Our customers screw small plastic housings together by hand, and lose time and torque accuracy on every screw.
We want to sell them a desktop automatic screwdriving gantry that sorts and feeds its own screws, one machine to each operator.

1. Volume is 300 machines a year. Works cost, feeder included, is to stay below €4,500.
2. It drives M3 × 10 cross-recess pan-head screws (ISO 7045), poured in loose, at any torque from 0.5 to 1.2 N m.
3. It averages 3 s a screw or better, for screws up to 60 mm apart. The operator unloads and reloads without stopping the work.
4. Screws may lie anywhere in a field of 160 × 230 mm on each product holder. Products are up to 80 mm high, and a batch weighs up to 5 kg. The first housing has a foot of 49.5 × 37.5 mm with 4 mm corner radii, four to a batch.
5. It returns to a taught screw within 0.1 mm. A product holder that has been taken off and put back is within 0.2 mm, without new teaching.
6. It reports a missing, raised or stripped screw.
7. Everything stands on a bench of 1,500 × 1,000 mm, under 1,200 mm of headroom, and weighs at most 90 kg together.
8. Supply is 110 or 220 V through an IEC C14 inlet, 300 W at most, and shop air at 6 bar through a 6 mm hose. The customer's PC connects by RS232 or USB.
9. An emergency stop takes power off all drives within 0.5 s, and nothing may sink afterwards.
10. Screws get dropped. One that falls on the machine must not get into its guides.
11. The electrics are serviced with the machine standing on its bench.
12. We are a small machine builder. Dedicated tooling may cost €25,000 in all, and two fitters do the assembly with hand tools.

The designer's answer:

**What three seconds a screw demands**

An M3 thread has 0.5 mm pitch, so a 10 mm screw takes 20 turns: 1.2 s at 1,000 rpm. A 60 mm move at 4 m/s² takes 0.25 s. A fast bit stroke costs about 0.2 s each way. That leaves roughly a second to get the next screw.

Fetching each screw from a presenter, 450 mm away at 800 mm/s, costs about 1.5 s of travel plus a pick, which breaks the limit. So screws are blown through a tube to the head. I allow 0.5 s for that, and arrive at about 2.4 s.

**Two tables under a bridge that stands still**

Reloading during work needs two work places. A bridge travelling over fixed tables would move beam, X drive and head, about 20 kg: 20 × 4 = 80 N, where one motor of the size I want gives 55 N at top speed. It would also pass over the operator's hands. So the bridge is fixed, and each table has its own Y axis of 300 mm. At the front end the 260 mm deep fixture lies wholly ahead of the bit. X travels 600 mm to serve both tables, and Z 100 mm.

The base is a 10 mm aluminium bed between two extruded side members. In steel the bed alone would weigh 32 kg instead of 11, and take the machine past 90 kg.

**One belt axis, used three times**

X, Y1 and Y2 share motor, pulley, idler, clamp, guides and buffers, which saves cost and fitting time. A screw of 20 mm lead would need 2,400 rpm for 800 mm/s, where a stepper has little torque left. A 16-tooth pulley of 5 mm pitch moves 80 mm a turn and needs 600 rpm.

The 2 N m stepper holds 2 / 0.0127 = 157 N, and gives 55 N at top speed from 0.7 N m. A loaded table of about 9 kg needs 36 N. The X carriage, about 10 kg, needs 40 N. Some 10 N of friction, a guess to be measured, brings that near the limit, so a driver 3 kg heavier needs a gentler ramp. Servos would add cost for force that this driver doesn't need.

Two size 15 rails carry each saddle. The Y saddle reaches round a cover: its 8 mm web passes through a 12 mm slot at each side, so a falling screw lands on the cover.

**A beam that must not twist**

The bit hangs 218 mm ahead of the middle of the beam's box, and pushes back with up to 120 N, the full thrust of its air cylinder: 26 N m. The beam is one extrusion, 125 × 110 mm, with a channel for the X axis in front and a closed box behind. Its twist moves the nose by about 0.03 mm. The front channel alone, being open, is some 200 times softer and would let the nose swing by millimetres. Columns of 45 × 100 mm bend about 0.01 mm under the X axis's 40 N.

**A vertical axis that stays up**

Z uses a 16 × 20 ball screw. The motor's 1.2 N m holds 2π × 1.2 × 0.9 / 0.02 = 340 N. Some 7 kg, 3 of them in hand for a heavier driver, need about 100 N to lift and accelerate, and 180 N is available running. This screw runs back under load, so the motor has a power-off brake.

**Getting bit and screw into one line**

The nose holds the screw in two sprung jaws, and the tube joins from the side. The bit must wait above that junction, then pass it: 15 mm down to the junction, 37 to the jaw tips and 13 beyond make a 65 mm stroke. A 16 mm air cylinder does this quickly, with 100 N at 5 bar. It pushes the driver through two springs, which give 4.4 N/mm × 14 mm = 62 N at first contact. A damper ends the stroke.

From the tube to the jaws each bore is wider than the last: tube 6.0, inlet 6.2, branch 6.3, nose 6.4 mm. A round funnel then leads into the jaws' 6 mm. No edge catches a head, and a 10 mm screw can't turn over in them. The jaws are hardened tool steel, the nose stainless.

**Sorting loose screws**

A drum with 12 vanes at 5 rpm makes 60 scoops a minute for 20 screws. They drop on two plates 3.3 mm apart and hang by their heads. A brush sweeps off the rest, a vibrator moves the row, and a slide with a notch one head deep parts one screw and carries it to the air.

A ring sensor on the tube counts screws. A depth switch and the driver's torque signal judge the result: torque before depth is a raised screw, depth without torque a stripped one.

**Tooling money goes into extrusion dies**

One large mould could use up the €25,000. Nine extrusion dies, which I assume at €1,000 to €3,000 each and about €18,000 together, make sides, columns, beam, channels, Y covers and saddles. Rail seats are then milled, with a shoulder that lines up one rail. Most brackets and plates are milled 6061, panels are laser-cut steel, most of them folded, and posts, inlet and drum hub are turned. Motors, guides, screw, driver, valves and all electronics but one interface board are bought.

**Wires, air and the drawer**

Leads rise in the left column, leave the top of the beam and reach the carriage through a drag chain. The screw tube is tied to that chain. Supplies, drives, controller and relays sit on a tray that slides out to the rear in grooves of the side members.

**Order of building**

The sides go on the bed, feet and columns on the sides. Y units are built on the bench and set on dowels. The beam follows, then the X drive, the Z unit and the head; beam, Z unit and head are located by dowels. The wired tray slides in, its two stop screws follow, and fascia and rear panel close the base. The feeder is built on its own plate, and its case lowered over it.

**Check against the brief**

1. Cost: not costed. Shared axes, open-loop steppers and low-cost tooling serve it. It must be costed before release.
2. Screws and torque: met; the driver covers 0.2 to 2 N m.
3. Cycle: about 2.4 s estimated, to be tested. Reloading during work: the second table allows it, but safely only behind the doors named below.
4. Field: met; the bit reaches 186 × 260 mm about the holder's middle on the worse, left table. An 80 mm product leaves 22 mm under the screw's tip. Load: met; with 5 kg a table takes 36 + 10 = 46 N of its motor's 55 N. Four pockets of 50 × 38 mm take the first housing.
5. Taught point: to be tested. Without encoders, 10 N of friction costs about 0.02 mm at the motor, before belt stretch. The first housing has 0.5 mm of play in its pocket, which needs a side spring. Refitted holder: met, up to 0.15 of 0.2 mm at its corner from the dowels' play.
6. Fault reports: each has its signal; how slight a raise shows over the bed's sag must be worked out and tested.
7. Space: met; with hoses about 1,290 × 910 mm and 1,060 mm high at home, and at most 1,440 mm wide with the carriage at the right. Mass: 80 kg estimated without screens and doors, to be weighed with them.
8. Connections: met with plain cables and a 6 mm push-in fitting. A PC has 9 ways at its RS232 port and a type A USB socket, so the rear panel has a 9-way socket and a type B one; the pendant's 15-way socket, or a second type A, would need special cables. Power: to be tested; 260 W of supply output needs 87 % efficiency to stay at 300 W. Both supplies must be ordered for that, the screwdriver's also for 110 and 220 V.
9. Stop: met; the contactor opens at 0.3 s, the brake, which must be rated above 7 × 9.81 × 0.02 / 2π = 0.22 N m, holds Z, and the unpowered valve keeps the driver lifted. Without air the driver would sink by its 65 mm stroke, so a tension spring holds up the yoke, from which the driver hangs: 20 N against some 14 N of weight. At full stroke it pulls 40 N and leaves 100 + 14 − 40 = 74 N at the bit. Some 12 N of that is weight that rests on the screw, so the yoke presses the bit's two springs with 62 N, just what they need. The air must therefore not fall below 5 bar; 6 bar gives 20 N in hand, less friction still to be measured. A heavier driver needs a stronger spring and a larger cylinder. It works some two million times a year, so its life is to be tested.
10. Falling screws: missed. The covers catch what falls from above, but a screw that bounces off the deck could enter a 12 mm slot, and the head's upright rail is open. Brush strips must close the slots and a bellows the rail, and both be tested, also for their drag.
11. Service: met by the drawer, if the bench doesn't stand against a wall, which the buyer has yet to tell. It needs half a metre free behind the base, and a bench 1,000 mm deep leaves less than 400, so the drawer runs out over its rear edge. To keep it from leaving its grooves and falling, two ears on its front flange strike a screw in each side member after 460 mm. All its units are then clear of the bed, and 42 mm of the tray are still in the grooves. The ears are 8 mm high, of 1.5 mm sheet, and are struck 23 mm from their root: they begin to bend at about 33 N each, so a firm pull could still draw the tray out. They must be made stiffer.
12. Tooling: needs quotes; nine dies at €3,000 would make €27,000. Hand tools suffice once the clinch nuts and studs have been pressed into the sheet parts. Two fitters' hours for 300 a year must be worked out.

Weak spots that stay open:

- The driver's rail ends 54 mm above the nose bracket. There the 8 mm head plate alone carries the nose, and 10 N at the jaws bends that stretch by about 0.09 mm; the plate above it adds some more. That can use up the 0.1 mm of point 5: the plate needs ribs.
- The bed sags about 0.33 mm under 170 N, the work plus full cylinder force. The driver's 15 mm float takes up the drop but not the tilt, which must be worked out.
- Z's two buffers, only 4 mm high, are meant for a slow overrun, not one at full speed. Higher ones must replace them; above the slide, where full travel leaves only 6 mm, they need a longer unit.

**Hands beside a moving table**

The front is open, so a hand that reloads one table can be caught by the other or under the bit. Fixed screens and an interlocked door to each table must prevent that, an open door stopping its own table and barring the head from it; the risk assessment sets their extent, and they add cost and mass.

The model that follows has no brush strips, bellows, stiffer drawer ears, pocket springs, head plate ribs, higher Z buffers, screens or doors yet. It isn't to be released before it has them all.

design.py (build123d, millimetres) builds the pieces and their assembly, and ends with product, the parts list, where each made piece names the folder of its shop programs. Part 1 of 6:

FILE: design.py
"""Desktop screwdriving gantry: two tables, a fixed bridge, one blow-fed head, and its drum feeder."""

import math
from collections import defaultdict
from contextlib import contextmanager
from functools import cache

from build123d import *


# ---------------------------------------------------------------- sizes

YEARLY = 300
X_TRAVEL, Y_TRAVEL, Z_TRAVEL, STROKE = 600, 300, 100, 65
X_HOME, Y_HOME = -X_TRAVEL / 2, -Y_TRAVEL / 2
SHEET, BEND_R = 1.5, 1.5
SEAT_STOCK = 0.5  # what an extrusion carries on the faces that are milled

# Base
BASE_W, BASE_D, DECK = 850, 610, 150
SIDE_X = BASE_W / 2 - SHEET
BASE_LOW, TRAY_TOP = 15, 18
BED_FRONT, BED_REAR, BED_T, BED_HALF = 99, BASE_D - SHEET, 10, 405
SIDE_WEB, SIDE_TOP_W, SIDE_FLANGE_W, SIDE_FLANGE_T = 10, 18, 60, 8
BED_SCREW_X, BED_SCREW_Y, BED_DOWEL_Y, BED_EARTH_Y = SIDE_X - 30, (120, 235, 350, 465, 590), 530, 470
TRAY_FRONT, TRAY_GROOVE, TRAY_LIP = BED_FRONT + 1, (6, 2.2), (9, 2.5)
TRAY_HALF, TRAY_FLANGE_HALF = SIDE_X - SIDE_FLANGE_W + TRAY_GROOVE[0] - 0.5, SIDE_X - SIDE_FLANGE_W - 3
TRAY_STOP, TRAY_EAR_HALF, TRAY_EAR_Z = (SIDE_X - 40, 566), SIDE_X - 37, (9, 17)  # the tray's ears strike a screw at each side
FOOT_X, FOOT_Y, FOOT_D = SIDE_X - 30, (145, 535), 40
FACE_Y, LIP_LOW, LIP_TOP, SLOPE = 10, 80, 110, 27
SLOPE_RUN = (DECK - LIP_TOP) / math.tan(math.radians(SLOPE))
FASCIA_RIB, FASCIA_EARTH, FRAME_EARTH = 28, (320, 130), (552, 105)
CHEEK_END, CHEEK_SCREWS = 130, ((115, 45), (115, 100))
BUTTON_X, STOP_X, BUTTON_RISE, BUTTON_D = (-201, 155, 220, 350), 285, 47, 22
FRONT_Z, FRONT_BUTTON_X, BUZZER_X, ROCKER_X, PENDANT_SOCKET_X = 43, 115, 205, 295, -322
ROCKER_HOLE, DSUB_HOLE, DSUB_PITCH = (36, 28), (27, 11), 33.3  # the socket is a D-sub of shell size A
DSUB_LESS = 8.3  # by which shell size E, with 9 ways, is narrower
PENDANT_AT, PENDANT = (-361, 394), (138, 222, 38)
GLAND_Y, GLAND_Z, GROMMET_D = 155, 42, 26

# Inside the base and on its rear panel
SUPPLY_AT, SUPPLY, SUPPLY_HOLES = (205, 330), (115, 215, 30), (50, 150)
TOOL_SUPPLY_AT, TOOL_SUPPLY, TOOL_SUPPLY_HOLES = (315, 330), (80, 150, 45), (50, 110)
AXES, DRIVE_X, DRIVE_Y, DRIVE, DRIVE_HOLES = ("x", "z", "y1", "y2"), (-320, -230, -140, -50), 420, (75, 118, 34), 112
CONTROLLER_AT, CONTROLLER, CONTROLLER_HOLES = (-250, 220), (180, 110, 28), (192, 80)
BOARD_AT, BOARD, BOARD_HOLES, STANDOFF = (-40, 220), (160, 90, 1.6), (150, 80), 8
BOARD_PLUGS = {"controller": (-38, 35), "driver": (25, 35), "supply": (52, 35), "panel": (-52, -36), "head": (-22, -36), "feeder": (8, -36), "ring": (29, -36), "buzzer": (41, -36), "spare": (57, -36)}
RELAY_AT, RELAY, RELAY_HOLES, TERMINAL_AT, TERMINAL_HOLES = (55, 420), (45, 52, 56), 64, (100, 280), 110
SAFETY_AT, SAFETY, SAFETY_HOLES = (112, 420), (45, 80, 75), 92
EARTH_AT, EARTH_HOLES, EARTH_WAYS, EARTH_PITCH = (295, 520), 100, 8, 10
FAN_AT, FAN_HOLES, INLET_AT, INLET_HOLE, INLET_PITCH = (60, 82), 71.5, (330, 70), (28, 32), 38
RS232_AT, USB_AT, USB_PITCH, VENT_X, REAR_GROMMET, REAR_EARTH = (-60, 70), (-115, 70), 30, range(-300, -199, 10), (-345, 70), (372, 90)
REAR_SIDE_Z, REAR_SCREW_X, REAR_FLANGE_Z = (40, 110), (-280, 0, 280), 29

# Bridge
COLUMN_W, COLUMN_D, COLUMN_WALL, COLUMN_PORT_Y = 45, 100, 5, (552, 598)
COLUMN_X, COLUMN_FRONT = SIDE_X + COLUMN_W / 2, BASE_D - COLUMN_D
COLUMN_BOLTS = [(y, z) for y in (530, 575) for z in (45, 120)]
COLUMN_DOWELS, RISER_X, RISER_Y, RISER_Z, RISER_D = [(530, 68), (530, 97)], 3 - COLUMN_X, 575, 82, 32
BEAM_DOWEL = (SIDE_X + 4, COLUMN_PORT_Y[0])
BEAM_LOW, BEAM_H, BEAM_FRONT, BEAM_WALL, CAP_T = 486, 125, 500, 4, 10
BEAM_Z, BEAM_TOP, BEAM_HALF = BEAM_LOW + BEAM_H / 2, BEAM_LOW + BEAM_H, SIDE_X + COLUMN_W - CAP_T
X_COVER_V, X_LIP_V, X_COVER_SCREW = 51, 57, (452, 20)
X_BLOCK_SCREW, CAP_SCREW_V, CAP_SCREW_W = (435, 32), 40, 17
X_PAD_W, X_PAD_SCREW = 47, (53.5, 59)
X_POSE, BEAM_EXIT, BEAM_EXIT_D = -285, (-418, 561), 30
CHAIN_Y, CHAIN_W, CHAIN_H, CHAIN_R, CHAIN_LINKS = 550, 45, 26, 63.5, 37
CHAIN_START, CHAIN_BEND, CHAIN_END, CHAIN_SCREWS = -365, 151, X_POSE + 40, (4, 18)
BOX_AT, BOX, BOX_HOLES, BOX_PORTS, BOX_PITCH = (X_POSE + 113, 511), (84, 28, 20), 74, 5, 12

# The belt axes X, Y1 and Y2: u along the travel, v across it, w up from the floor
FLOOR_T, COVER_W, SADDLE_L, SADDLE_T = 6, 36, 124, 8
RAIL_V, RAIL_PITCH, BLOCK_TOP, BLOCK_U, BLOCK_HOLES = 35, 60, 24, 31, 26  # size 15 guide, EGH15CA
RAIL_W, BLOCK_W, SHOULDER = 15, 34, (3, 2.5)  # a milled shoulder lines up one rail of each pair, and another its blocks
BLOCK_SHOULDER_W = 2  # it passes the pulley's flange
X_RAIL_L, Y_RAIL_L = 740, 440
MOTOR_W, MOTOR_HOLES, MOTOR_PILOT, MOTOR_SHAFT, MOTOR_FLANGE = 57, 47.14, 38.1, 8, 5  # NEMA 23
MOTOR_WINDOW = MOTOR_W + 7
BELT_PITCH, PULLEY_TEETH, BELT_W, BELT_LOW = 5, 16, 15, 6  # HTD 5M
PITCH_R = BELT_PITCH * PULLEY_TEETH / (2 * math.pi)
ROOT_R, BACK_R, TOOTH_R, TOOTH_D = PITCH_R - 0.57, PITCH_R + 1.17, PITCH_R - 1.07, 3
IDLER_FLANGE, IDLER_L, IDLER_LOW = 28, 18, 4.5
FORK_H, FORK_WING, FORK_SCREW, FORK_LOCK, FORK_NOSE, FORK_BACK = 30, 6.5, (23, 15), 26.8, -7, 30.5
FORK_SLACK, JACK_PIN, JACK_W = 3.5, 21, 3.8
CLAMP_L, CLAMP_V, CLAMP_SCREW, CLAMP_ROOF = 35, (-8, 17.5), (10, -4), BELT_LOW + BELT_W + 0.2
WEDGE_TEETH, WEDGE_ANGLE, WEDGE_W, WEDGE_BACK, WEDGE_SCREW_V = 6, 15, (BELT_LOW - 1, CLAMP_ROOF - 1.5), 2, 6
BUFFER_D, BUFFER_L, BUFFER_V, BUFFER_W, X_SPACER, Y_SPACER = 12, 15, 45, 27, 45, 32  # two buffers at each end
SENSOR_REACH, SENSOR_HOLES, FLAG_HOLES = 26, 17, (10, 19)
SWITCH_BACK = SADDLE_L / 2 + SENSOR_REACH
X_MOTOR_U, X_IDLER_U = -380, 380
Y_MIDDLE, Y_MOTOR_U, Y_IDLER_U = 370, 190, -225

# Y units, tables and fixtures
Y_UNIT_X, Y_UNIT_W, Y_FRONT_U, Y_REAR_U, Y_END_T = 196, 155, -260, 228, 10
Y_FLOOR_PORT, Y_COVER_PORT = (58, 7), (72.5, 30)
Y_BOLT_V, Y_BOLT_U, Y_DOWEL_U, Y_DOWEL_SLOT = 69, (-240, -70, 70, 210), (-155, 140), 8
CHEEK_V, CHEEK_T, CHEEK_TOP, TABLE_SCREW_U, Y_SADDLE_WEB = 86, 12, 38, 55, 54
TABLE, GRID = (260, 155, 10), 22
FIXTURE, FIXTURE_SHIFT, NOTCH = (235, 260, 18), (-GRID / 2, -3 * GRID / 2), (36, 70)
POCKET, POCKET_Y, POST_AT, POST_D, POST_H = (50, 38, 3), (-93, -31, 31, 93), (91, 62), 10, 12
FIXTURE_SCREW, FIXTURE_DOWEL_Y = (GRID / 2, 2 * GRID), 3 * GRID
PIN_HOLE_X, PIN_HOLE_PITCH, SPARE_POST_X = 40, 18, 77
FIXTURE_TOP = DECK + FLOOR_T + CHEEK_TOP + TABLE[2] + FIXTURE[2]

# Z unit: u is the height above the bench, v runs to the left, w forward from its floor
Z_LOW, Z_TOP, Z_FOOT_T, Z_CAP_T, Z_HALF, Z_FACE = 402, 787, 15, 10, 66, 62
Z_COVER_V, Z_LIP_V, Z_COVER_SCREW_V = 52, 58, 18
Z_SHELF, Z_SHELF_V, Z_PORT_V, Z_SCREW_W = (28, 36), 32, (38, 58), 29.5
Z_RAIL_V, Z_RAIL_U, SMALL_RAIL_L, SMALL_PITCH, SMALL_TOP, SMALL_HOLES = 39, 555, 220, 25, 13, 20  # size 12 guide, MGN12H
SMALL_RAIL_W, SMALL_BLOCK_W, SMALL_SHOULDER = 12, 27, (2.5, 2)
Z_SLIDE_U, Z_SLIDE_L, Z_BLOCK_U, Z_PAD_W, Z_RISE = 547.5, 95, 23.5, 70, Z_TRAVEL - 35
Z_WEB = Z_SHELF[1] + SMALL_TOP
Z_BOLT_V, Z_BOLT_U, Z_INNER_W = 61, (538, 583), 49
NUT_U, NUT_FLANGE_T, NUT_L, NUT_D, NUT_HOLES, NUT_BOLT_V, NUT_BOLT_U, LEAD = 476, 10, 48, 32, (36.4, 21), 20, (506, 518), 20
BEARING_U, BEARING_LIP, RETAINER_T, RETAINER_HOLES, Z_FIX_V = 594, 3, 4, (37, 23), 16
BEARING_TOP = BEARING_U + BEARING_LIP + 16
COUPLING_U, Z_MOTOR_U, Z_MOTOR_PLATE_T, Z_SENSOR_V, Z_LEAD, Z_LEAD_D = 636, 676, 10, -55, (755, -50), 20
Z_BUFFER_W, Z_BUFFER_L, Z_SPACER, BEARING_NIP = 53.5, 4, 40, 0.1
TAIL_DEPTH, TAIL_FLOAT = 9, 1  # how deep the screw's lower bearing lies in the foot, and the room under it
HANGER_T, HANGER_LOW, HANGER_SCREWS = 2, 676, [(v, u) for v in (-45, 45) for u in (690, 718)]

# Head: x to the right of the bit, h up from its middle, w forward from the head plate's face
HEAD_Z, Z_PLATE_T, HEAD_PLATE_T, BIT_W = 560, 6, 8, 43
HEAD_SCREW_X, HEAD_SCREW_H, HEAD_SPARE_H, HEAD_RAIL_H = 46, (20, 46, 72), (98, 124, 150), 20
HEAD_DOWEL_H, NOSE_DOWEL_H = (-45, 75), (-152, -188)
DRIVER_D, DRIVER_Z = 44, 554
CARRIAGE_H, CARRIAGE_BLOCK_H, CARRIAGE_HALF, STRAP_H, STRAP_T, STRAP_SCREW_X = (-5, 47), 22, 37, 3, 14, 30
YOKE_H, YOKE_BLOCK_H, FLOAT, SPRING_X, SPRING_W = (86, 102), 101, 15, 30, 28
CYLINDER_X, CYLINDER_W, CYLINDER_H, CYLINDER_L, CYLINDER_SCREW_X = 49, 22, 166, 181, (39, 52)
DAMPER_X, DAMPER_H, DAMPER_SCREW_H, DAMPER_STROKE = 53, (-14, -2), (-8, 4), 8
YOKE_SPRING_AT, YOKE_SPRING, YOKE_EAR, YOKE_EAR_T = (-46, 22), (13.5, 16.5), ((-53, -34), (16, 34)), 4
SPRING_ARM_H, SPRING_ARM_T, HOOK_R = (114, 240), 3, 7.5
NOSE_PLATE_H, NOSE_ARM_T, NOSE_SCREW_X, NOSE_SCREW_H = (-235, -144), 18, 16, (-158, -184)
NOSE_Z, NOSE_SWIVEL, BRANCH, SCREW_BORE, SCREW_SHANK, NOSE_SHANK = 300, 20, 35, 6, 3, 12  # the bore suits M3 screws
JAW_PIVOT, JAW_T, JAW_TIP, JAW_SEAT, JAW_SPRING_Z, JAW_OPEN = (8, -1), 10, -37, -29.5, 11, 10
JAW_FACE, JAW_PLAY, TONGUE_Z, NOSE_FLAT, PIN_L, PIN_NOTCH = 1, 0.1, -13, 0.8, 18, (6, 5)
SCREW_L, SCREW_HEAD, INLET_BORE, NOSE_BORE, JAW_FUNNEL = 10, 5.6, 6.2, 6.3, 8  # M3 x 10, ISO 7045; each bore is wider than the one before it
DEPTH_SWITCH_AT = (-24, -16)
INLET_SEAT, INLET_END, INLET_D, TUBE_D, RING_AT, RING_T, TUBE_END = 14, 54, 15, 8, 86, 22, 130
SPOT_FACE, SPOT_FACE_D, SPOT_FACE_DEEP = 26, 10, 9  # square to the branch, where its bore starts
FITTING_THREAD, FITTING_DEPTH, TUBE_STOP = 12, 8, 9.6  # M12 x 1 at both ends of the screw tube, which butts on the floor of the hole
BIT_TIP, BIT_L, BIT_NECK = 315, 170, 22  # at full stroke the bit stands 13 out of the jaws
BIT_D, BIT_BUSH = 5, (7, 5)  # ISO 3547, in the top of the nose

# Feeder: x from its middle, y from its front
FEEDER_AT, FEEDER_W, FEEDER_D, FEEDER_H, FEEDER_R = (-586, 280), 222, 365, 295, 100
FEEDER_IN, FEEDER_LOW, FEEDER_BASE_T, SOFFIT, RECESS = FEEDER_W / 2 - SHEET, 10, 8, 72, 35
FEEDER_FLOOR, CHASSIS_HALF = FEEDER_LOW + FEEDER_BASE_T, FEEDER_IN - 0.3
LID_HALF, LID_LOW, LID_END, LID_T = 69, 171, 118, 3
LID_R = FEEDER_R - 1  # the lid lies on its flats, and its bend clears the coated hood
HINGE_AT, HINGE_X, HINGE_L, HINGE_PITCH, HINGE_SCREW_Y = (121, 300.5), 40, 38, 24, (107, 132)
FEEDER_VENT_X, FEEDER_VENT_Y, FEED_BUTTON_AT, KNOB_HOLE = range(-80, -37, 7), (312, 340), (0, 335), 30
MOUTH_HALF, MOUTH_Y, CATCH_Z = 91, (152, 230), 180
PANEL_Z, PANEL_X, PANEL_SCREW_X = 45, (-38, 30, 71), 95
WALL_T, WALL_Y, WALL_TOP, WALL_SCREW_X = 8, (140, 289), 288, (-85, 0, 85)
DRUM_Z, DRUM_D, DRUM_Y, DRUM_L, HOPPER_R, VANES, BRUSH_Z = 175, 204, 244, 32, 92, 12, 235
VANE_L, VANE_RAKE, RAMP_SLOPE, RAMP_FOOT, DRUM_BACK = 30, 30, 30, DRUM_Y - 3, 5
HUB_D, HUB_FLANGE, HUB_NECK, HUB_PILOT, HUB_PCD, HUB_BEARING = 40, 6, (18, 7), 1.5, 30, (15, 24, 7)  # a 3802 bearing
HUB_BOSS, GEAR_SHAFT_BORE = (12.5, 4), 6.02  # room for the gear motor's boss
GUARD_HALF, GUARD_Y, GUARD_LOW, GUARD_SCREW_X = 36, 180, 232, 20
CRANK_R, CRANK_T, BRUSH_SWING, PIVOT_L, BRUSH_Y, BRUSH_SCREW_Y = 14, 10, 30, 25, (28, 68), (36, 60)
CRANK_RISE = round(CRANK_R / math.sin(math.radians(BRUSH_SWING)))
BAR, BAR_Z, HOPPER_SCREW_Y, GEAR_MOTOR_PCD = 10, 275, (170, 225), 31
TRACK_Z, TRACK_GAP, TRACK_Y, VIBRATOR_Y, VIBRATOR_TOP, TRACK_SCREW = 183.5, 3.3, (33.5, DRUM_Y + DRUM_L - DRUM_BACK - 1.2), 95, 138.5, (14, 20)
TRACK_LEG, TRACK_NOSE, SPACER_Z, TRACK_BOLT_Y = 70, 174, (160, 169.5), (75, 115, 165, 210, 255)
GATE_Y, GATE_Z, GATE_FLOOR, GATE_SHIFT, OUTLET_Y = (12, 44), (156, TRACK_Z - 0.2), TRACK_Z - SCREW_L - 4.2, 15, 29
INSERT_T, INSERT_FRONT, GATE_MOUTH, GATE_ROOF, GATE_TOP = 2, 22.5, 9, TRACK_Z + 3, 194
GATE_SCREWS = [(x, y) for x in (-24, 36) for y in (15, 39)]
STAND_SCREW_X, STAND_SCREW_Z, STAND_TOP, STAND_SLOT, STRIP_SCREWS = 8, 161, 168, (5, 9), [(-9, 55), (9, 55)]
CASE_SCREWS = [(y, FEEDER_LOW + 4) for y in (60, 200, 340)] + [(y + WALL_T / 2, 255) for y in WALL_Y]
FEEDER_FEET = [(x, y) for x in (-85, 85) for y in (85, 335)]
VALVES_AT, VALVE_HOLES, FEED_CONTROL_AT, FEED_CONTROL, FEED_CONTROL_HOLES, REGULATOR_AT, GROMMET_AT = (40, 205), 84, (-20, 328), (68, 48, 30), 82, (68, 248), (0, 75)

# Screws: pitch, clearance hole, and head diameter, head height and key of the socket cap screw
PITCH = {3: 0.5, 4: 0.7, 5: 0.8, 6: 1.0, 8: 1.25}
CLEAR = {3: 3.4, 4: 4.5, 5: 5.5, 6: 6.6, 8: 9.0}
HEAD = {3: (5.5, 3, 2.5), 4: (7, 4, 3), 5: (8.5, 5, 4), 6: (10, 6, 5), 8: (13, 8, 6)}
COUNTERBORE, PRESS, SLIP = {3: 6, 4: 7.5, 5: 9.5}, 0.02, 0.05  # what a dowel's seat is reamed under size, and its mate's over

UP, DOWN, RIGHT, LEFT, REAR, FRONT = (0, 0, 1), (0, 0, -1), (1, 0, 0), (-1, 0, 0), (0, 1, 0), (0, -1, 0)
CUT, BOTH = Mode.SUBTRACT, (-1, 1)
STANDING = (Align.CENTER, Align.CENTER, Align.MIN)

# ---------------------------------------------------------------- features


def about(size, middle=0):
    return (middle - size / 2, middle + size / 2)


def four(a, b, middle=(0, 0)):
    """The corners of a pattern a by b."""
    return [(x, y) for x in about(a, middle[0]) for y in about(b, middle[1])]


def level(points, z):
    return [(x, y, z) for x, y in points]


def row(length, pitch, middle=0):
    """The holes of a rail, 10 from its ends."""
    return [middle - length / 2 + 10 + k * pitch for k in range(round((length - 20) / pitch) + 1)]


def symmetric(half):
    """A whole outline from its right half."""
    return half + [(-x, *rest) for x, *rest in reversed(half) if x]


def facing(at, way):
    return Plane(at, z_dir=way).location


def outline(points, plane=Plane.XY, voids=()):
    """A sketch of straight edges; a third number rounds that corner."""
    with BuildSketch(plane) as sketch:
        for k, loop in enumerate([points, *voids]):
            Polygon(*[p[:2] for p in loop], align=None, mode=CUT if k else Mode.ADD)
        corners = [p for loop in [points, *voids] for p in loop if len(p) > 2]
        for radius in sorted({p[2] for p in corners}):
            fillet([sketch.vertices().sort_by_distance((*p[:2], 0))[0] for p in corners if p[2] == radius], radius)
    return sketch.sketch


def frame(a, b, radius=0):
    """The corners of a rectangle from its two spans."""
    return [(*p, radius) if radius else p for p in ((a[0], b[0]), (a[1], b[0]), (a[1], b[1]), (a[0], b[1]))]


def prism(points, axis, span, voids=(), mode=Mode.ADD):
    """Extrudes an outline along x (points are y, z), y (x, z) or z (x, y)."""
    plane, way = {"x": (Plane.YZ.offset(span[0]), RIGHT), "y": (Plane.XZ.offset(-span[0]), REAR), "z": (Plane.XY.offset(span[0]), UP)}[axis]
    extrude(outline(points, plane, voids), amount=span[1] - span[0], dir=way, mode=mode)


def folded(path, thickness=SHEET, radius=BEND_R):
    """The section of a bent sheet that lies to the right of the path; a third number is that bend's inside radius."""
    ways = [(Vector(*b[:2]) - Vector(*a[:2])).normalized() for a, b in zip(path, path[1:])]
    near, far = [], []
    for k, point in enumerate(path):
        before, after = ways[max(k - 1, 0)], ways[min(k, len(ways) - 1)]
        shift = Vector(before.Y + after.Y, -before.X - after.X) * (thickness / (1 + before.dot(after)))
        inside = point[2] if len(point) > 2 else radius
        radii = [(inside,), (inside + thickness,)][:: 1 if before.cross(after).Z > 0 else -1] if 0 < k < len(ways) else [(), ()]
        near.append((*point[:2], *radii[0]))
        far.append((point[0] + shift.X, point[1] + shift.Y, *radii[1]))
    return near + far[::-1]


def turned(points, mode=Mode.ADD):
    """Revolves an outline of radii and heights about z."""
    revolve(outline(points, Plane.XZ), Axis.Z, mode=mode)


def block(x, y, z, mode=Mode.ADD):
    with Locations((min(x), min(y), min(z))):
        Box(abs(x[1] - x[0]), abs(y[1] - y[0]), abs(z[1] - z[0]), align=Align.MIN, mode=mode)


def rod(at, way, d, length, mode=Mode.ADD):
    with Locations(facing(at, way)):
        Cylinder(d / 2, length, align=STANDING, mode=mode)


def hexagon(across, z, mode=Mode.ADD):
    corner = across / math.sqrt(3)
    prism([(corner * math.cos(k * math.pi / 3), corner * math.sin(k * math.pi / 3)) for k in range(6)], "z", z, mode=mode)


def sink(part, points, out, kind, d, depth, steps, mouth=None, **more):
    """Cuts round holes from the face that looks toward out, and lists them for the shop."""
    if not hasattr(part, "holes"):
        part.blank, part.holes = part.part, []
    with Locations(*[facing(at, -Vector(out)) for at in points]):
        for across, deep in steps:
            Cylinder(across / 2, deep, align=STANDING, mode=CUT)
        if mouth:
            Cone(mouth / 2, steps[0][0] / 2, (mouth - steps[0][0]) / 2, align=STANDING, mode=CUT)
    part.holes += [dict(kind=kind, at=tuple(at), out=tuple(out), d=d, depth=depth, mouth=mouth, **more) for at in points]


def drill(part, points, out, d, depth, through=True):
    sink(part, points, out, "drill", d, depth, [(d, depth)], through=through)


def spot(part, points, out, d, depth):
    """A flat-bottomed hole."""
    sink(part, points, out, "flat", d, depth, [(d, depth)], through=False)


def seat(part, points, out, d, depth, through=True):
    """A reamed or bored hole, H7, with its lead-in."""
    sink(part, points, out, "ream", d, depth, [(d, depth)], mouth=d + (0.6 if d < 10 else 1), through=through)


def blind_seat(part, points, out, d, depth):
    """A dowel's seat that ends in the drill's point."""
    seat(part, points, out, d, depth, through=False)
    with Locations(*[facing(Vector(at) - Vector(out) * depth, -Vector(out)) for at in points]):
        Cone(d / 2 - 0.1, 0, 0.3 * (d - 0.2), align=STANDING, mode=CUT)


def tap(part, points, out, m, depth, through=False, pitch=None):
    pitch = pitch or PITCH[m]
    steps = [(m, depth)] if through else [(m, depth), (m - pitch, depth + 1.6 * pitch)]
    sink(part, points, out, "tap", m, depth, steps, through=through, pitch=pitch)


def counterbore(part, points, out, m, depth, deep=None):
    drill(part, points, out, CLEAR[m], depth)
    spot(part, points, out, COUNTERBORE[m], deep or m + 0.4)


def countersink(part, points, out, m, depth):
    sink(part, points, out, "drill", CLEAR[m], depth, [(CLEAR[m], depth)], mouth=2.24 * m, through=True)


def clinch_holes(part, points, out, d):
    """For self-clinching nuts, studs and standoffs in sheet; they have no chamfer."""
    sink(part, points, out, "ream", d, SHEET, [(d, SHEET)], through=True)


def done(part):
    """The finished piece, with the list of its holes and its shape before them."""
    piece = part.part
    piece.holes, piece.blank = getattr(part, "holes", []), getattr(part, "blank", None)
    return piece


def other_hand(part, piece):
    """Starts a piece as the mirror image of another."""
    add(mirror(piece, Plane.YZ, mode=Mode.PRIVATE))
    flip = lambda v: (-v[0], v[1], v[2])
    if piece.holes:
        part.blank = mirror(piece.blank, Plane.YZ, mode=Mode.PRIVATE)
        part.holes = [dict(hole, at=flip(hole["at"]), out=flip(hole["out"])) for hole in piece.holes]


# ---------------------------------------------------------------- base

SLOPE_PLANE = Plane((0, 0, LIP_TOP), x_dir=RIGHT, z_dir=(0, -math.sin(math.radians(SLOPE)), math.cos(math.radians(SLOPE))))
FASCIA_PATH = [(FACE_Y, BASE_LOW), (FACE_Y, LIP_LOW), (0, LIP_LOW), (0, LIP_TOP), (SLOPE_RUN, DECK)]
FASCIA_BACK, Y_UNITS = BED_FRONT - 0.5, (-Y_UNIT_X, Y_UNIT_X)
EAR_SCREWS = {
    "drives": [(x, y) for x in DRIVE_X for y in about(DRIVE_HOLES, DRIVE_Y)],
    "controller": four(*CONTROLLER_HOLES, CONTROLLER_AT),
    "relay": [(RELAY_AT[0], y) for y in about(RELAY_HOLES, RELAY_AT[1])],
    "safety relay": [(SAFETY_AT[0], y) for y in about(SAFETY_HOLES, SAFETY_AT[1])],
    "terminals": [(TERMINAL_AT[0], y) for y in about(TERMINAL_HOLES, TERMINAL_AT[1])],
}
SUPPLY_SCREWS = four(*SUPPLY_HOLES, SUPPLY_AT) + four(*TOOL_SUPPLY_HOLES, TOOL_SUPPLY_AT)
EARTH_STUDS = [(x, EARTH_AT[1]) for x in about(EARTH_HOLES, EARTH_AT[0])]
Y_DOWELS = [(x - Y_BOLT_V, Y_MIDDLE + u) for x in Y_UNITS for u in Y_DOWEL_U]
REAR_SCREWS = [(side * (SIDE_X - SIDE_WEB / 2), z) for side in BOTH for z in REAR_SIDE_Z] + [(x, DECK - BED_T / 2) for x in REAR_SCREW_X]


@cache
def make_right_side():
    """An extruded side member, with a groove in which the tray slides; x is 0 on its outer face."""
    ledge, inner, edge, under = DECK - BED_T, -SIDE_WEB, -SIDE_FLANGE_W, TRAY_TOP - SHEET
    with BuildPart() as part:
        groove = [(-11, DECK), (-11, DECK - 3), (-15, DECK - 3), (-15, DECK)]
        runner = [(edge, under + TRAY_GROOVE[1]), (edge + TRAY_GROOVE[0], under + TRAY_GROOVE[1]), (edge + TRAY_GROOVE[0], under), (edge, under),
                  (edge, under - TRAY_LIP[1], 0.5), (edge + TRAY_LIP[0], under - TRAY_LIP[1], 0.5), (edge + TRAY_LIP[0], TRAY_TOP)]
        prism([(0, TRAY_TOP), (0, DECK, 1), *groove, (-SIDE_TOP_W, DECK), (-SIDE_TOP_W, ledge), (-40, ledge), (-40, ledge - SIDE_FLANGE_T), (inner, ledge - SIDE_FLANGE_T, 2),
               (inner, TRAY_TOP + SIDE_FLANGE_T, 2), (edge + 12, TRAY_TOP + SIDE_FLANGE_T), (edge, TRAY_TOP + 4), *runner], "y", (BED_FRONT, BED_REAR))
        drill(part, [(BED_SCREW_X - SIDE_X, y, ledge) for y in BED_SCREW_Y], UP, CLEAR[5], SIDE_FLANGE_T)
        seat(part, [(BED_SCREW_X - SIDE_X, BED_DOWEL_Y, ledge)], UP, 4 + SLIP, SIDE_FLANGE_T)
        drill(part, [(BED_SCREW_X - SIDE_X, y, TRAY_TOP) for y in BED_SCREW_Y], DOWN, 10, SIDE_FLANGE_T)  # for the key
        tap(part, [(FOOT_X - SIDE_X, y, TRAY_TOP) for y in FOOT_Y], DOWN, 8, SIDE_FLANGE_T, through=True)
        tap(part, [(TRAY_STOP[0] - SIDE_X, TRAY_STOP[1], TRAY_TOP + SIDE_FLANGE_T)], UP, 5, SIDE_FLANGE_T, through=True)
        tap(part, [(0, y, z) for y, z in COLUMN_BOLTS], RIGHT, 8, SIDE_WEB, through=True)
        seat(part, [(0, y, z) for y, z in COLUMN_DOWELS], RIGHT, 6 - PRESS, SIDE_WEB)
        drill(part, [(0, RISER_Y, RISER_Z)], RIGHT, GROMMET_D, SIDE_WEB)
        tap(part, [(0, y, z) for y, z in (*CHEEK_SCREWS, FRAME_EARTH)], RIGHT, 4, SIDE_WEB, through=True)
        tap(part, [(inner / 2, BED_REAR, z) for z in REAR_SIDE_Z], REAR, 4, 10)
    return done(part)


@cache
def make_left_side():
    with BuildPart() as part:
        other_hand(part, make_right_side())
        tap(part, [(0, GLAND_Y, GLAND_Z)], LEFT, 16, SIDE_WEB, through=True, pitch=1.5)
    return done(part)


@cache
def make_bed():
    with BuildPart() as part:
        windows = [frame(about(MOTOR_WINDOW, x), about(MOTOR_WINDOW, Y_MIDDLE + Y_MOTOR_U), 6) for x in Y_UNITS]
        prism(frame(about(2 * BED_HALF), (BED_FRONT, BED_REAR)), "z", (0, BED_T), windows)
        tap(part, [(side * BED_SCREW_X, y, 0) for side in BOTH for y in BED_SCREW_Y], DOWN, 5, 6.6)
        tap(part, [(x + side * Y_BOLT_V, Y_MIDDLE + u, 0) for x in Y_UNITS for side in BOTH for u in Y_BOLT_U], DOWN, 4, BED_T, through=True)
        seat(part, level(Y_DOWELS, BED_T), UP, 5 - PRESS, BED_T)
        blind_seat(part, [(side * BED_SCREW_X, BED_DOWEL_Y, 0) for side in BOTH], DOWN, 4 - PRESS, 6.5)
        tap(part, [(Y_UNIT_X, BED_EARTH_Y, 0)], DOWN, 4, BED_T, through=True)
        drill(part, [(x - RAIL_V, Y_MIDDLE + Y_HOME - SWITCH_BACK, 0) for x in Y_UNITS], DOWN, 7, BED_T)
        tap(part, [(x, BED_REAR, BED_T / 2) for x in REAR_SCREW_X], REAR, 4, 10)
    return done(part)


def socket_opening(part, x, y, z, less=0):
    """The cut-out of a D-sub socket in an upright panel whose front is at y."""
    prism(frame(about(DSUB_HOLE[0] - less, x), about(DSUB_HOLE[1], z), 2), "y", (y, y + SHEET), mode=CUT)
    for post in about(DSUB_PITCH - less, x):
        rod((post, y, z), REAR, 3.2, SHEET, CUT)


@cache
def make_fascia():
    with BuildPart() as part:
        prism(folded([(FASCIA_BACK, BASE_LOW), *FASCIA_PATH, (FASCIA_BACK, DECK), (FASCIA_BACK, DECK - FASCIA_RIB)]), "x", about(2 * SIDE_X))
        prism(frame(about(ROCKER_HOLE[0], ROCKER_X), about(ROCKER_HOLE[1], FRONT_Z)), "y", (FACE_Y, FACE_Y + SHEET), mode=CUT)
        socket_opening(part, PENDANT_SOCKET_X, FACE_Y, FRONT_Z)
        drill(part, [SLOPE_PLANE.from_local_coords((x, BUTTON_RISE)) for x in (*BUTTON_X, STOP_X)], SLOPE_PLANE.z_dir, BUTTON_D + 0.4, SHEET)
        drill(part, [(x, FACE_Y, FRONT_Z) for x in (FRONT_BUTTON_X, BUZZER_X)], FRONT, BUTTON_D + 0.4, SHEET)
        clinch_holes(part, [(FASCIA_EARTH[0], FASCIA_BACK, FASCIA_EARTH[1])], REAR, 4)
    return done(part)


@cache
def make_fascia_cheek():
    with BuildPart() as part:
        prism([(CHEEK_END, BASE_LOW, 3), *[(y, z, 3 if (y, z) != (FACE_Y, LIP_LOW) else BEND_R) for y, z in FASCIA_PATH], (CHEEK_END, DECK, 3)], "x", (0, SHEET))
        drill(part, [(0, y, z) for y, z in CHEEK_SCREWS], LEFT, 5, SHEET)
    return done(part)


@cache
def make_tray():
    """The bottom panel, which carries the electrics and draws out with the rear panel; z is 0 on its top."""
    front, rear = TRAY_FRONT + SHEET, BED_REAR - SHEET
    with BuildPart() as part:
        prism(frame(about(2 * TRAY_HALF), (TRAY_FRONT + 6, BED_REAR - 6), 4), "z", (-SHEET, 0))
        prism(folded([(front, 12), (front, 0), (rear, 0), (rear, 18)]), "x", about(2 * TRAY_FLANGE_HALF))
        prism(frame(about(2 * TRAY_EAR_HALF), TRAY_EAR_Z, 2), "y", (TRAY_FRONT, front))  # its ends reach over the side members' flanges
        drill(part, level(SUPPLY_SCREWS, 0), UP, CLEAR[3], SHEET)
        clinch_holes(part, level([*four(*BOARD_HOLES, BOARD_AT), *sum(EAR_SCREWS.values(), [])], 0), UP, 4.2)
        clinch_holes(part, [(x, BED_REAR, REAR_FLANGE_Z - TRAY_TOP) for x in REAR_SCREW_X], REAR, 4.2)
        clinch_holes(part, level(EARTH_STUDS, 0), UP, 4)
    return done(part)


@cache
def make_rear_panel():
    with BuildPart() as part:
        vents = [frame(about(4, x), (45, 115), 1.9) for x in VENT_X]
        grille = [frame(about(4, FAN_AT[0] + x), about(2 * round(math.sqrt(37**2 - x**2)) - 4, FAN_AT[1]), 1.9) for x in range(-28, 29, 7)]
        inlet = frame(about(INLET_HOLE[0], INLET_AT[0]), about(INLET_HOLE[1], INLET_AT[1]), 2)
        usb = frame(about(12.4, USB_AT[0]), about(11.4, USB_AT[1]), 1)
        prism(frame(about(2 * SIDE_X), (TRAY_TOP - SHEET, DECK), 2), "y", (0, SHEET), [*vents, *grille, inlet, usb])
        socket_opening(part, RS232_AT[0], 0, RS232_AT[1], DSUB_LESS)
        drill(part, [(x, 0, z) for x, z in REAR_SCREWS + four(FAN_HOLES, FAN_HOLES, FAN_AT)], FRONT, CLEAR[4], SHEET)
        small = [(x, REAR_FLANGE_Z) for x in REAR_SCREW_X] + [(x, INLET_AT[1]) for x in about(INLET_PITCH, INLET_AT[0])] + [(x, USB_AT[1]) for x in about(USB_PITCH, USB_AT[0])]
        drill(part, [(x, 0, z) for x, z in small], FRONT, CLEAR[3], SHEET)
        drill(part, [(REAR_GROMMET[0], 0, REAR_GROMMET[1])], FRONT, GROMMET_D, SHEET)
        clinch_holes(part, [(REAR_EARTH[0], 0, REAR_EARTH[1])], FRONT, 4)
    return done(part)


@cache
def make_interface_board():
    """Isolates the 12 inputs and drives the 12 outputs."""
    with BuildPart() as part:
        prism(frame(about(BOARD[0]), about(BOARD[1])), "z", (0, BOARD[2]))
        drill(part, level(four(*BOARD_HOLES), 0), DOWN, 3.2, BOARD[2])
    return done(part)


# ---------------------------------------------------------------- bridge


@cache
def make_right_column():
    """An extruded column with two screw ports; x is 0 on its middle."""
    inside, (first, second) = COLUMN_W / 2 - COLUMN_WALL, COLUMN_PORT_Y
    with BuildPart() as part:
        voids = [frame(about(2 * inside), span, 2) for span in ((COLUMN_FRONT + COLUMN_WALL, first - 3), (first + 3, second - 3))]
        voids += [frame((side * 9, side * inside), (second + 3, BASE_D - COLUMN_WALL), 1) for side in BOTH]
        prism(frame(about(COLUMN_W), (COLUMN_FRONT, BASE_D), 2), "z", (TRAY_TOP, BEAM_LOW), voids)
        for y in COLUMN_PORT_Y:
            rod((0, y, TRAY_TOP), UP, 16, BEAM_LOW - TRAY_TOP)
        tap(part, [(0, y, BEAM_LOW) for y in COLUMN_PORT_Y], UP, 8, 20)
        blind_seat(part, [(BEAM_DOWEL[0] - COLUMN_X, BEAM_DOWEL[1], BEAM_LOW)], UP, 4 - PRESS, 8.5)
        drill(part, [(COLUMN_W / 2, y, z) for y, z in COLUMN_BOLTS], RIGHT, 14, COLUMN_WALL)  # for screw and key
        drill(part, [(-COLUMN_W / 2, y, z) for y, z in COLUMN_BOLTS], LEFT, CLEAR[8], COLUMN_WALL)
        seat(part, [(-COLUMN_W / 2, y, z) for y, z in COLUMN_DOWELS], LEFT, 6 + SLIP, COLUMN_WALL)
        drill(part, [(-COLUMN_W / 2, RISER_Y, RISER_Z)], LEFT, RISER_D, COLUMN_WALL)
    return done(part)


@cache
def make_left_column():
    with BuildPart() as part:
        other_hand(part, make_right_column())
    return done(part)


X_FLOOR_Y = BEAM_FRONT + COVER_W
BEAM_BACK = X_FLOOR_Y - BASE_D
BEAM_PORT_W = BEAM_BACK + 5.5
X_ENDS = about(2 * (SIDE_X - X_SPACER - BUFFER_L) - SADDLE_L)  # the saddle's middle at its buffers, just beyond the travel
Y_ENDS = (Y_FRONT_U + Y_SPACER + BUFFER_L + SADDLE_L / 2, Y_REAR_U - BUFFER_L - SADDLE_L / 2)
BUFFERS = [(side * BUFFER_V, BUFFER_W) for side in BOTH]
HOOD_SCREWS = [(X_MOTOR_U + side * 46, v) for side in BOTH for v in (-22, 22)]
CAP_SCREWS = [(-CAP_SCREW_V, CAP_SCREW_W), (CAP_SCREW_V, CAP_SCREW_W), (0, BEAM_PORT_W)]
RAIL_EDGE, BLOCK_EDGE, X_SHOULDER_END, BEAM_DOWEL_W = -RAIL_V - RAIL_W / 2, BLOCK_W / 2 - RAIL_V, SIDE_X - 2, X_FLOOR_Y - BEAM_DOWEL[1]
RAIL_SHOULDER, BLOCK_SHOULDER = (RAIL_EDGE - SHOULDER[0], RAIL_EDGE), (BLOCK_EDGE, BLOCK_EDGE + BLOCK_SHOULDER_W)


def fork_screws(idler, away):
    return [(idler + away * FORK_SCREW[0], side * FORK_SCREW[1]) for side in BOTH]


def sensor_screws(home):
    return [(u, RAIL_V) for u in about(SENSOR_HOLES, home - SWITCH_BACK)]


def belt_axis_holes(part, rail, motor, idler, home):
    """What the floor of a belt axis needs for its rails, motor, tensioner and home switch."""
    m4 = [(u, side * RAIL_V) for u in row(rail, RAIL_PITCH) for side in BOTH] + four(MOTOR_HOLES, MOTOR_HOLES, (motor, 0)) + fork_screws(idler, 1 if idler > motor else -1)
    tap(part, level(m4, 0), UP, 4, FLOOR_T, through=True)
    tap(part, level(sensor_screws(home), 0), UP, 3, FLOOR_T, through=True)
    seat(part, [(idler + math.copysign(JACK_PIN, idler - motor), 0, 0)], UP, 4 - PRESS, FLOOR_T)
    drill(part, [(home - SWITCH_BACK, RAIL_V, 0)], UP, 7, FLOOR_T)
    drill(part, [(motor, 0, 0)], UP, MOTOR_PILOT + 0.1, FLOOR_T)


@cache
def make_beam():
    """One extrusion: the channel of the X axis in front, a box behind it."""
    half, inside = BEAM_H / 2, BEAM_H / 2 - BEAM_WALL
    with BuildPart() as part:
        box = frame(about(2 * inside), (BEAM_BACK + 3, -FLOOR_T), 1)
        prism(symmetric([(half, BEAM_BACK, 2), (half, COVER_W, 1), (X_LIP_V, COVER_W), (X_LIP_V, 0)]), "x", about(2 * BEAM_HALF), [box])
        rod((-BEAM_HALF, 0, BEAM_PORT_W), RIGHT, 10, 2 * BEAM_HALF)
        prism(frame(about(MOTOR_WINDOW, X_MOTOR_U), about(MOTOR_WINDOW), 6), "z", (BEAM_BACK, BEAM_BACK + 11), mode=CUT)
        block(about(2 * X_SHOULDER_END), RAIL_SHOULDER, (0, SHOULDER[1]))
        prism(frame(about(7, BEAM_DOWEL[0]), about(4 + SLIP, BEAM_DOWEL_W), 2), "y", (-half, -inside), mode=CUT)  # a slot for the right column's dowel
        belt_axis_holes(part, X_RAIL_L, X_MOTOR_U, X_IDLER_U, X_HOME)
        seat(part, [(-BEAM_DOWEL[0], -half, BEAM_DOWEL_W)], FRONT, 4 + SLIP, BEAM_WALL)
        tap(part, level(four(2 * X_BLOCK_SCREW[0], 2 * X_BLOCK_SCREW[1]), 0), UP, 5, FLOOR_T, through=True)
        ports = [(side * COLUMN_X, X_FLOOR_Y - y) for side in BOTH for y in COLUMN_PORT_Y]
        drill(part, [(u, -half, w) for u, w in ports], FRONT, CLEAR[8], BEAM_WALL)
        drill(part, [(u, half, w) for u, w in ports], REAR, 14, BEAM_WALL)
        drill(part, [(RISER_X, -half, X_FLOOR_Y - RISER_Y)], FRONT, GROMMET_D, BEAM_WALL)
        drill(part, [(BEAM_EXIT[0], half, X_FLOOR_Y - BEAM_EXIT[1])], REAR, BEAM_EXIT_D, BEAM_WALL)
        tap(part, [(CHAIN_START + x, half, X_FLOOR_Y - CHAIN_Y) for x in CHAIN_SCREWS], REAR, 4, BEAM_WALL, through=True)
        tap(part, level(HOOD_SCREWS, BEAM_BACK), DOWN, 3, 3, through=True)
        for side in BOTH:
            tap(part, [(side * BEAM_HALF, 0, BEAM_PORT_W)], (side, 0, 0), 5, 11)
    return done(part)


@cache
def make_motor_hood():
    """Covers the end of the X motor behind the beam."""
    with BuildPart() as part:
        prism(folded([(-54, 0), (-36, 0), (-36, -14), (36, -14), (36, 0), (54, 0)]), "y", about(72))
        drill(part, [(u - X_MOTOR_U, v, 0) for u, v in HOOD_SCREWS], UP, 4, SHEET)
    return done(part)


@cache
def make_beam_end_block():
    """Closes the channel at each end and carries the cover."""
    with BuildPart() as part:
        prism(symmetric([(X_LIP_V - 0.2, 0), (X_LIP_V - 0.2, COVER_W), (X_COVER_V + 0.2, COVER_W), (X_COVER_V + 0.2, COVER_W - 2)]), "x", (SIDE_X, BEAM_HALF))
        counterbore(part, [(X_BLOCK_SCREW[0], side * X_BLOCK_SCREW[1], COVER_W - 2) for side in BOTH], UP, 5, COVER_W - 2, COVER_W - 12)
        tap(part, [(X_COVER_SCREW[0], side * X_COVER_SCREW[1], COVER_W - 2) for side in BOTH], UP, 4, 9)
        tap(part, [(BEAM_HALF, v, w) for v, w in CAP_SCREWS[:2]], RIGHT, 5, 11)
        tap(part, [(SIDE_X, *at) for at in BUFFERS], LEFT, 4, 6.5)
    return done(part)


@cache
def make_beam_cap():
    with BuildPart() as part:
        prism(frame(about(BEAM_H), (BEAM_BACK, COVER_W), 2), "x", (0, CAP_T))
        counterbore(part, [(CAP_T, v, w) for v, w in CAP_SCREWS], RIGHT, 5, CAP_T)
    return done(part)


@cache
def make_x_cover():
    with BuildPart() as part:
        prism(frame(about(2 * BEAM_HALF - 0.6), about(2 * X_COVER_V), 1), "z", (0, 2))
        drill(part, level(four(2 * X_COVER_SCREW[0], 2 * X_COVER_SCREW[1]), 0), DOWN, CLEAR[4], 2)
    return done(part)


# ---------------------------------------------------------------- belt axes

BLOCK_PLACES = four(2 * BLOCK_U, 2 * RAIL_V)
BLOCK_SCREWS = [hole for place in BLOCK_PLACES for hole in four(BLOCK_HOLES, BLOCK_HOLES, place)]
CLAMP_SCREWS = [(side * CLAMP_SCREW[0], CLAMP_SCREW[1]) for side in BOTH]
SADDLE_TOP = BLOCK_TOP + SADDLE_T
X_DOWELS = [(0, side * X_PAD_SCREW[1]) for side in BOTH]


def saddle_seats(part):
    """What a saddle needs for its blocks, belt clamp and flag."""
    block(about(SADDLE_L), BLOCK_SHOULDER, (BLOCK_TOP - SHOULDER[1], BLOCK_TOP))
    counterbore(part, level(BLOCK_SCREWS + CLAMP_SCREWS, SADDLE_TOP), UP, 4, SADDLE_T)
    drill(part, [(0, WEDGE_SCREW_V, SADDLE_TOP)], UP, 8, SADDLE_T)
    tap(part, [(-SADDLE_L / 2, RAIL_V - v, SADDLE_TOP - SADDLE_T / 2) for v in FLAG_HOLES], LEFT, 3, 6)


@cache
def make_x_saddle():
    """An extrusion whose two necks pass the cover and end in pads for the Z unit."""
    neck, pad = (X_COVER_V + 1, X_LIP_V - 1), COVER_W + 1.5
    with BuildPart() as part:
        prism(symmetric([(neck[1], BLOCK_TOP), (neck[1], pad), (65, pad), (65, X_PAD_W), (neck[0], X_PAD_W), (neck[0], SADDLE_TOP)]), "x", about(SADDLE_L))
        saddle_seats(part)
        tap(part, level(four(2 * X_PAD_SCREW[0], 2 * X_PAD_SCREW[1]), X_PAD_W), UP, 5, X_PAD_W - pad, through=True)
        seat(part, level(X_DOWELS, X_PAD_W), UP, 4 - PRESS, X_PAD_W - pad)
    return done(part)


@cache
def make_y_channel():
    port, half = Y_FLOOR_PORT[0], Y_UNIT_W / 2
    with BuildPart() as part:
        rib = [(port + 4, 0), (port + 4, 12, 1), (port - 4, 12, 1), (port - 4, 0)]
        prism(symmetric([(half, -FLOOR_T), (half, 13), (half - 3, 13), (half - 3, 0), *rib]), "x", (Y_FRONT_U, Y_REAR_U))
        block((Y_FRONT_U, Y_REAR_U), RAIL_SHOULDER, (0, SHOULDER[1]))
        prism(frame(about(Y_DOWEL_SLOT, Y_DOWEL_U[1]), about(5 + SLIP, Y_BOLT_V), 2.2), "z", (-FLOOR_T, 0), mode=CUT)  # the rear dowel only sets the direction
        belt_axis_holes(part, Y_RAIL_L, Y_MOTOR_U, Y_IDLER_U, Y_HOME)
        seat(part, [(Y_DOWEL_U[0], Y_BOLT_V, 0)], UP, 5 + SLIP, FLOOR_T)
        drill(part, [(u, side * Y_BOLT_V, 0) for u in Y_BOLT_U for side in BOTH], UP, CLEAR[4], FLOOR_T)
        for u, out in ((Y_FRONT_U, LEFT), (Y_REAR_U, RIGHT)):
            tap(part, [(u, side * port, Y_FLOOR_PORT[1]) for side in BOTH], out, 4, 9)
    return done(part)


@cache
def make_y_cover():
    half, bead = Y_UNIT_W / 2, Y_COVER_PORT[0] - 5
    with BuildPart() as part:
        prism(symmetric([(half, COVER_W, 1.5), (half, 25, 1), (bead, 25, 1), (bead, COVER_W - 2.2, 1)]), "x", (Y_FRONT_U, Y_REAR_U))
        for u, out in ((Y_FRONT_U, LEFT), (Y_REAR_U, RIGHT)):
            tap(part, [(u, side * Y_COVER_PORT[0], Y_COVER_PORT[1]) for side in BOTH], out, 3, 8)
    return done(part)


@cache
def make_y_end_plate():
    with BuildPart() as part:
        prism(frame(about(Y_UNIT_W), (-FLOOR_T, COVER_W), 1.5), "x", (0, Y_END_T))
        counterbore(part, [(Y_END_T, side * Y_FLOOR_PORT[0], Y_FLOOR_PORT[1]) for side in BOTH], RIGHT, 4, Y_END_T)
        counterbore(part, [(Y_END_T, side * Y_COVER_PORT[0], Y_COVER_PORT[1]) for side in BOTH], RIGHT, 3, Y_END_T)
        tap(part, [(0, *at) for at in BUFFERS], LEFT, 4, 6.5)
    return done(part)

@cache
def make_y_saddle():
    """An extrusion that dips under the cover's edges and rises beside them to the table."""
    inner, outer = about(CHEEK_T, CHEEK_V)
    with BuildPart() as part:
        prism(symmetric([(Y_SADDLE_WEB, BLOCK_TOP), (Y_SADDLE_WEB, 15, 1), (inner, 15), (inner, 10, 1), (outer, 10, 1), (outer, CHEEK_TOP), (inner, CHEEK_TOP), (inner, 23, 1), (62, 23, 1), (62, SADDLE_TOP, 1)]), "x", about(SADDLE_L))
        saddle_seats(part)
        tap(part, level(four(2 * TABLE_SCREW_U, 2 * CHEEK_V), CHEEK_TOP), UP, 5, 11)
    return done(part)


def wedge_back(w):
    """Where the slanted faces of clamp and wedge lie at that height."""
    return WEDGE_BACK + (w - WEDGE_W[1]) * math.tan(math.radians(WEDGE_ANGLE))


@cache
def make_belt_clamp():
    """Straddles one strand of the belt and its wedge."""
    low = WEDGE_W[0]
    with BuildPart() as part:
        block(about(CLAMP_L), CLAMP_V, (low, BLOCK_TOP))
        prism([(wedge_back(low), low), (BACK_R, low), (BACK_R, CLAMP_ROOF), (wedge_back(CLAMP_ROOF), CLAMP_ROOF)], "x", about(CLAMP_L), mode=CUT)
        tap(part, level(CLAMP_SCREWS, BLOCK_TOP), UP, 4, 10)
        drill(part, [(0, WEDGE_SCREW_V, BLOCK_TOP)], UP, 4, BLOCK_TOP - CLAMP_ROOF)
    return done(part)


WEDGE_GROOVES = [BELT_PITCH * (k - (WEDGE_TEETH - 1) / 2) for k in range(WEDGE_TEETH)]


@cache
def make_belt_wedge():
    """Its screw, at 0.3 N m, draws it up the clamp's slant, and it squeezes six teeth of the belt with some 700 N."""
    low, top = WEDGE_W
    with BuildPart() as part:
        prism([(wedge_back(low), low), (ROOT_R, low), (ROOT_R, top), (wedge_back(top), top)], "x", about(WEDGE_TEETH * BELT_PITCH))
        for u in WEDGE_GROOVES:
            rod((u, TOOTH_R, low), UP, TOOTH_D, top - low, CUT)
            block(about(TOOTH_D, u), (TOOTH_R, ROOT_R), WEDGE_W, CUT)
        tap(part, [(0, WEDGE_SCREW_V, top)], UP, 3, 9.5)
    return done(part)


FORK_GAP, JACK_SLOT = (IDLER_LOW - 1, IDLER_LOW + IDLER_L + 1.1), about(4.2 + FORK_SLACK, JACK_PIN)


@cache
def make_idler_fork():
    """A jack screw in its back bears on a pin in the floor, and draws the belt tight."""
    throat, (low, top) = IDLER_FLANGE / 2 + 1.5, FORK_GAP
    with BuildPart() as part:
        prism([(FORK_NOSE, -8), (FORK_BACK, -8, 2), (FORK_BACK, 8, 2), (FORK_NOSE, 8)], "z", (0, FORK_H))
        slots = [frame(about(CLEAR[4] + FORK_SLACK, FORK_SCREW[0]), about(CLEAR[4], side * FORK_SCREW[1]), 2.2) for side in BOTH]
        wing = [(FORK_BACK, 22, 2), (throat, 22, 2), (throat, 8, 6.2), (0, 8)]
        prism(wing + [(x, -y, *r) for x, y, *r in wing[::-1]], "z", (0, FORK_WING), slots)
        mouth = (FORK_NOSE - 1, FORK_NOSE + 1)
        prism([(mouth[0], low - 1), (mouth[1], low), (throat, low, 4.2), (throat, top, 4.2), (mouth[1], top), (mouth[0], top + 1)], "y", about(30), mode=CUT)
        prism(frame(JACK_SLOT, about(4.2), 2.05), "z", (0, FORK_WING), mode=CUT)
        seat(part, [(0, 0, FORK_H)], UP, 5.02, FORK_H)  # the axle slides out for a new belt
        tap(part, [(FORK_NOSE, 0, FORK_LOCK)], LEFT, 3, 5.5, through=True)
        tap(part, [(FORK_BACK, 0, JACK_W)], RIGHT, 4, FORK_BACK - JACK_SLOT[1] + 1.6, through=True)
    return done(part)


@cache
def make_home_flag():
    """Screwed to the end of a saddle; z is 0 at the saddle's top."""
    blade = SENSOR_REACH + 1
    with BuildPart() as part:
        prism(folded([(0, -FLAG_HOLES[1] - 5), (0, SHEET / 2), (-blade, SHEET / 2)][::-1]), "z", (-SADDLE_T, 0))
        block((-blade, -6), about(SHEET), (-14, -SADDLE_T))
        drill(part, [(0, -v, -SADDLE_T / 2) for v in FLAG_HOLES], RIGHT, CLEAR[3], SHEET)
    return done(part)


@cache
def make_table():
    with BuildPart() as part:
        prism(frame(about(TABLE[0]), about(TABLE[1]), 3), "z", (0, TABLE[2]))
        counterbore(part, level(four(2 * CHEEK_V, 2 * TABLE_SCREW_U), TABLE[2]), UP, 5, TABLE[2])
        tap(part, [(i * GRID, j * GRID, TABLE[2]) for i in range(-3, 4) for j in (-2, 0, 2)], UP, 5, TABLE[2], through=True)
        seat(part, [(x, side * FIXTURE_DOWEL_Y, TABLE[2]) for x in FIXTURE_SHIFT for side in BOTH], UP, 5 - PRESS, TABLE[2])
    return done(part)


@cache
def make_fixture():
    (width, depth, top), floor = FIXTURE, FIXTURE[2] - POCKET[2]
    with BuildPart() as part:
        notch = [(width / 2, -NOTCH[1] / 2), (width / 2 - NOTCH[0], -NOTCH[1] / 2, 5.5), (width / 2 - NOTCH[0], NOTCH[1] / 2, 5.5), (width / 2, NOTCH[1] / 2)]
        prism(symmetric([(width / 2, -depth / 2, 2), *notch, (width / 2, depth / 2, 2)]), "z", (0, top))
        for y in POCKET_Y:
            prism(frame(about(POCKET[0]), about(POCKET[1], y), 3.5), "z", (floor, top), mode=CUT)
        counterbore(part, level(four(2 * FIXTURE_SCREW[0], 2 * FIXTURE_SCREW[1]), floor), UP, 5, floor, 7)
        seat(part, level(four(2 * POST_AT[0], 2 * POST_AT[1]), top), UP, 6, top)
        drill(part, [(*at, top) for y in POCKET_Y[1:3] for at in four(2 * PIN_HOLE_X, PIN_HOLE_PITCH, (0, y))], UP, 3, 5, through=False)
        drill(part, level(four(2 * SPARE_POST_X, 2 * POST_AT[1]), top), UP, 4, 8, through=False)
        seat(part, [(0, side * FIXTURE_DOWEL_Y, top) for side in BOTH], UP, 5 + SLIP, top)
    return done(part)


@cache
def make_fixture_post():
    with BuildPart() as part:
        turned([(0, -12), (2.5, -12), (3.025, -11), (3.025, 0), (POST_D / 2, 0), (POST_D / 2, POST_H - 3), (POST_D / 2 - 2, POST_H), (0, POST_H)])  # the shank is knurled
    return done(part)


# ---------------------------------------------------------------- Z unit

Z_FLOOR_Y = X_FLOOR_Y - X_PAD_W - FLOOR_T
Z_BODY = (Z_LOW + Z_FOOT_T, Z_TOP - Z_CAP_T)
Z_SLIDE = about(Z_SLIDE_L, Z_SLIDE_U)
Z_PORTS = [(side * v, sum(Z_SHELF) / 2) for side in BOTH for v in Z_PORT_V]
Z_MOUNTS = four(2 * X_PAD_SCREW[1], 2 * X_PAD_SCREW[0], (BEAM_Z, 0))
Z_FIXINGS = [(u, side * Z_FIX_V) for u in (BEARING_U + 7, Z_MOTOR_U - Z_MOTOR_PLATE_T / 2) for side in BOTH]
Z_ENDS = (Z_BODY[0] + Z_SPACER + Z_BUFFER_L - Z_SLIDE[0], Z_MOTOR_U - Z_MOTOR_PLATE_T - Z_BUFFER_L - Z_SLIDE[1])
Z_SENSOR_U = Z_SLIDE[1] + Z_RISE + SENSOR_REACH
Z_BLOCKS = four(2 * Z_BLOCK_U, 2 * Z_RAIL_V, (Z_SLIDE_U, 0))
Z_BLOCK_SCREWS = [hole for place in Z_BLOCKS for hole in four(SMALL_HOLES, SMALL_HOLES, place)]
NUT_BOLTS = [(u, side * NUT_BOLT_V) for u in NUT_BOLT_U for side in BOTH]
Z_COVER_SCREWS = [(u, side * Z_COVER_SCREW_V) for u in (Z_LOW + Z_FOOT_T / 2, Z_TOP - Z_CAP_T / 2) for side in BOTH]
HANGER_TOP = BEAM_TOP + 2 * CHAIN_R
BOX_SCREWS = [(x, BOX_AT[1]) for x in about(BOX_HOLES, BOX_AT[0])]
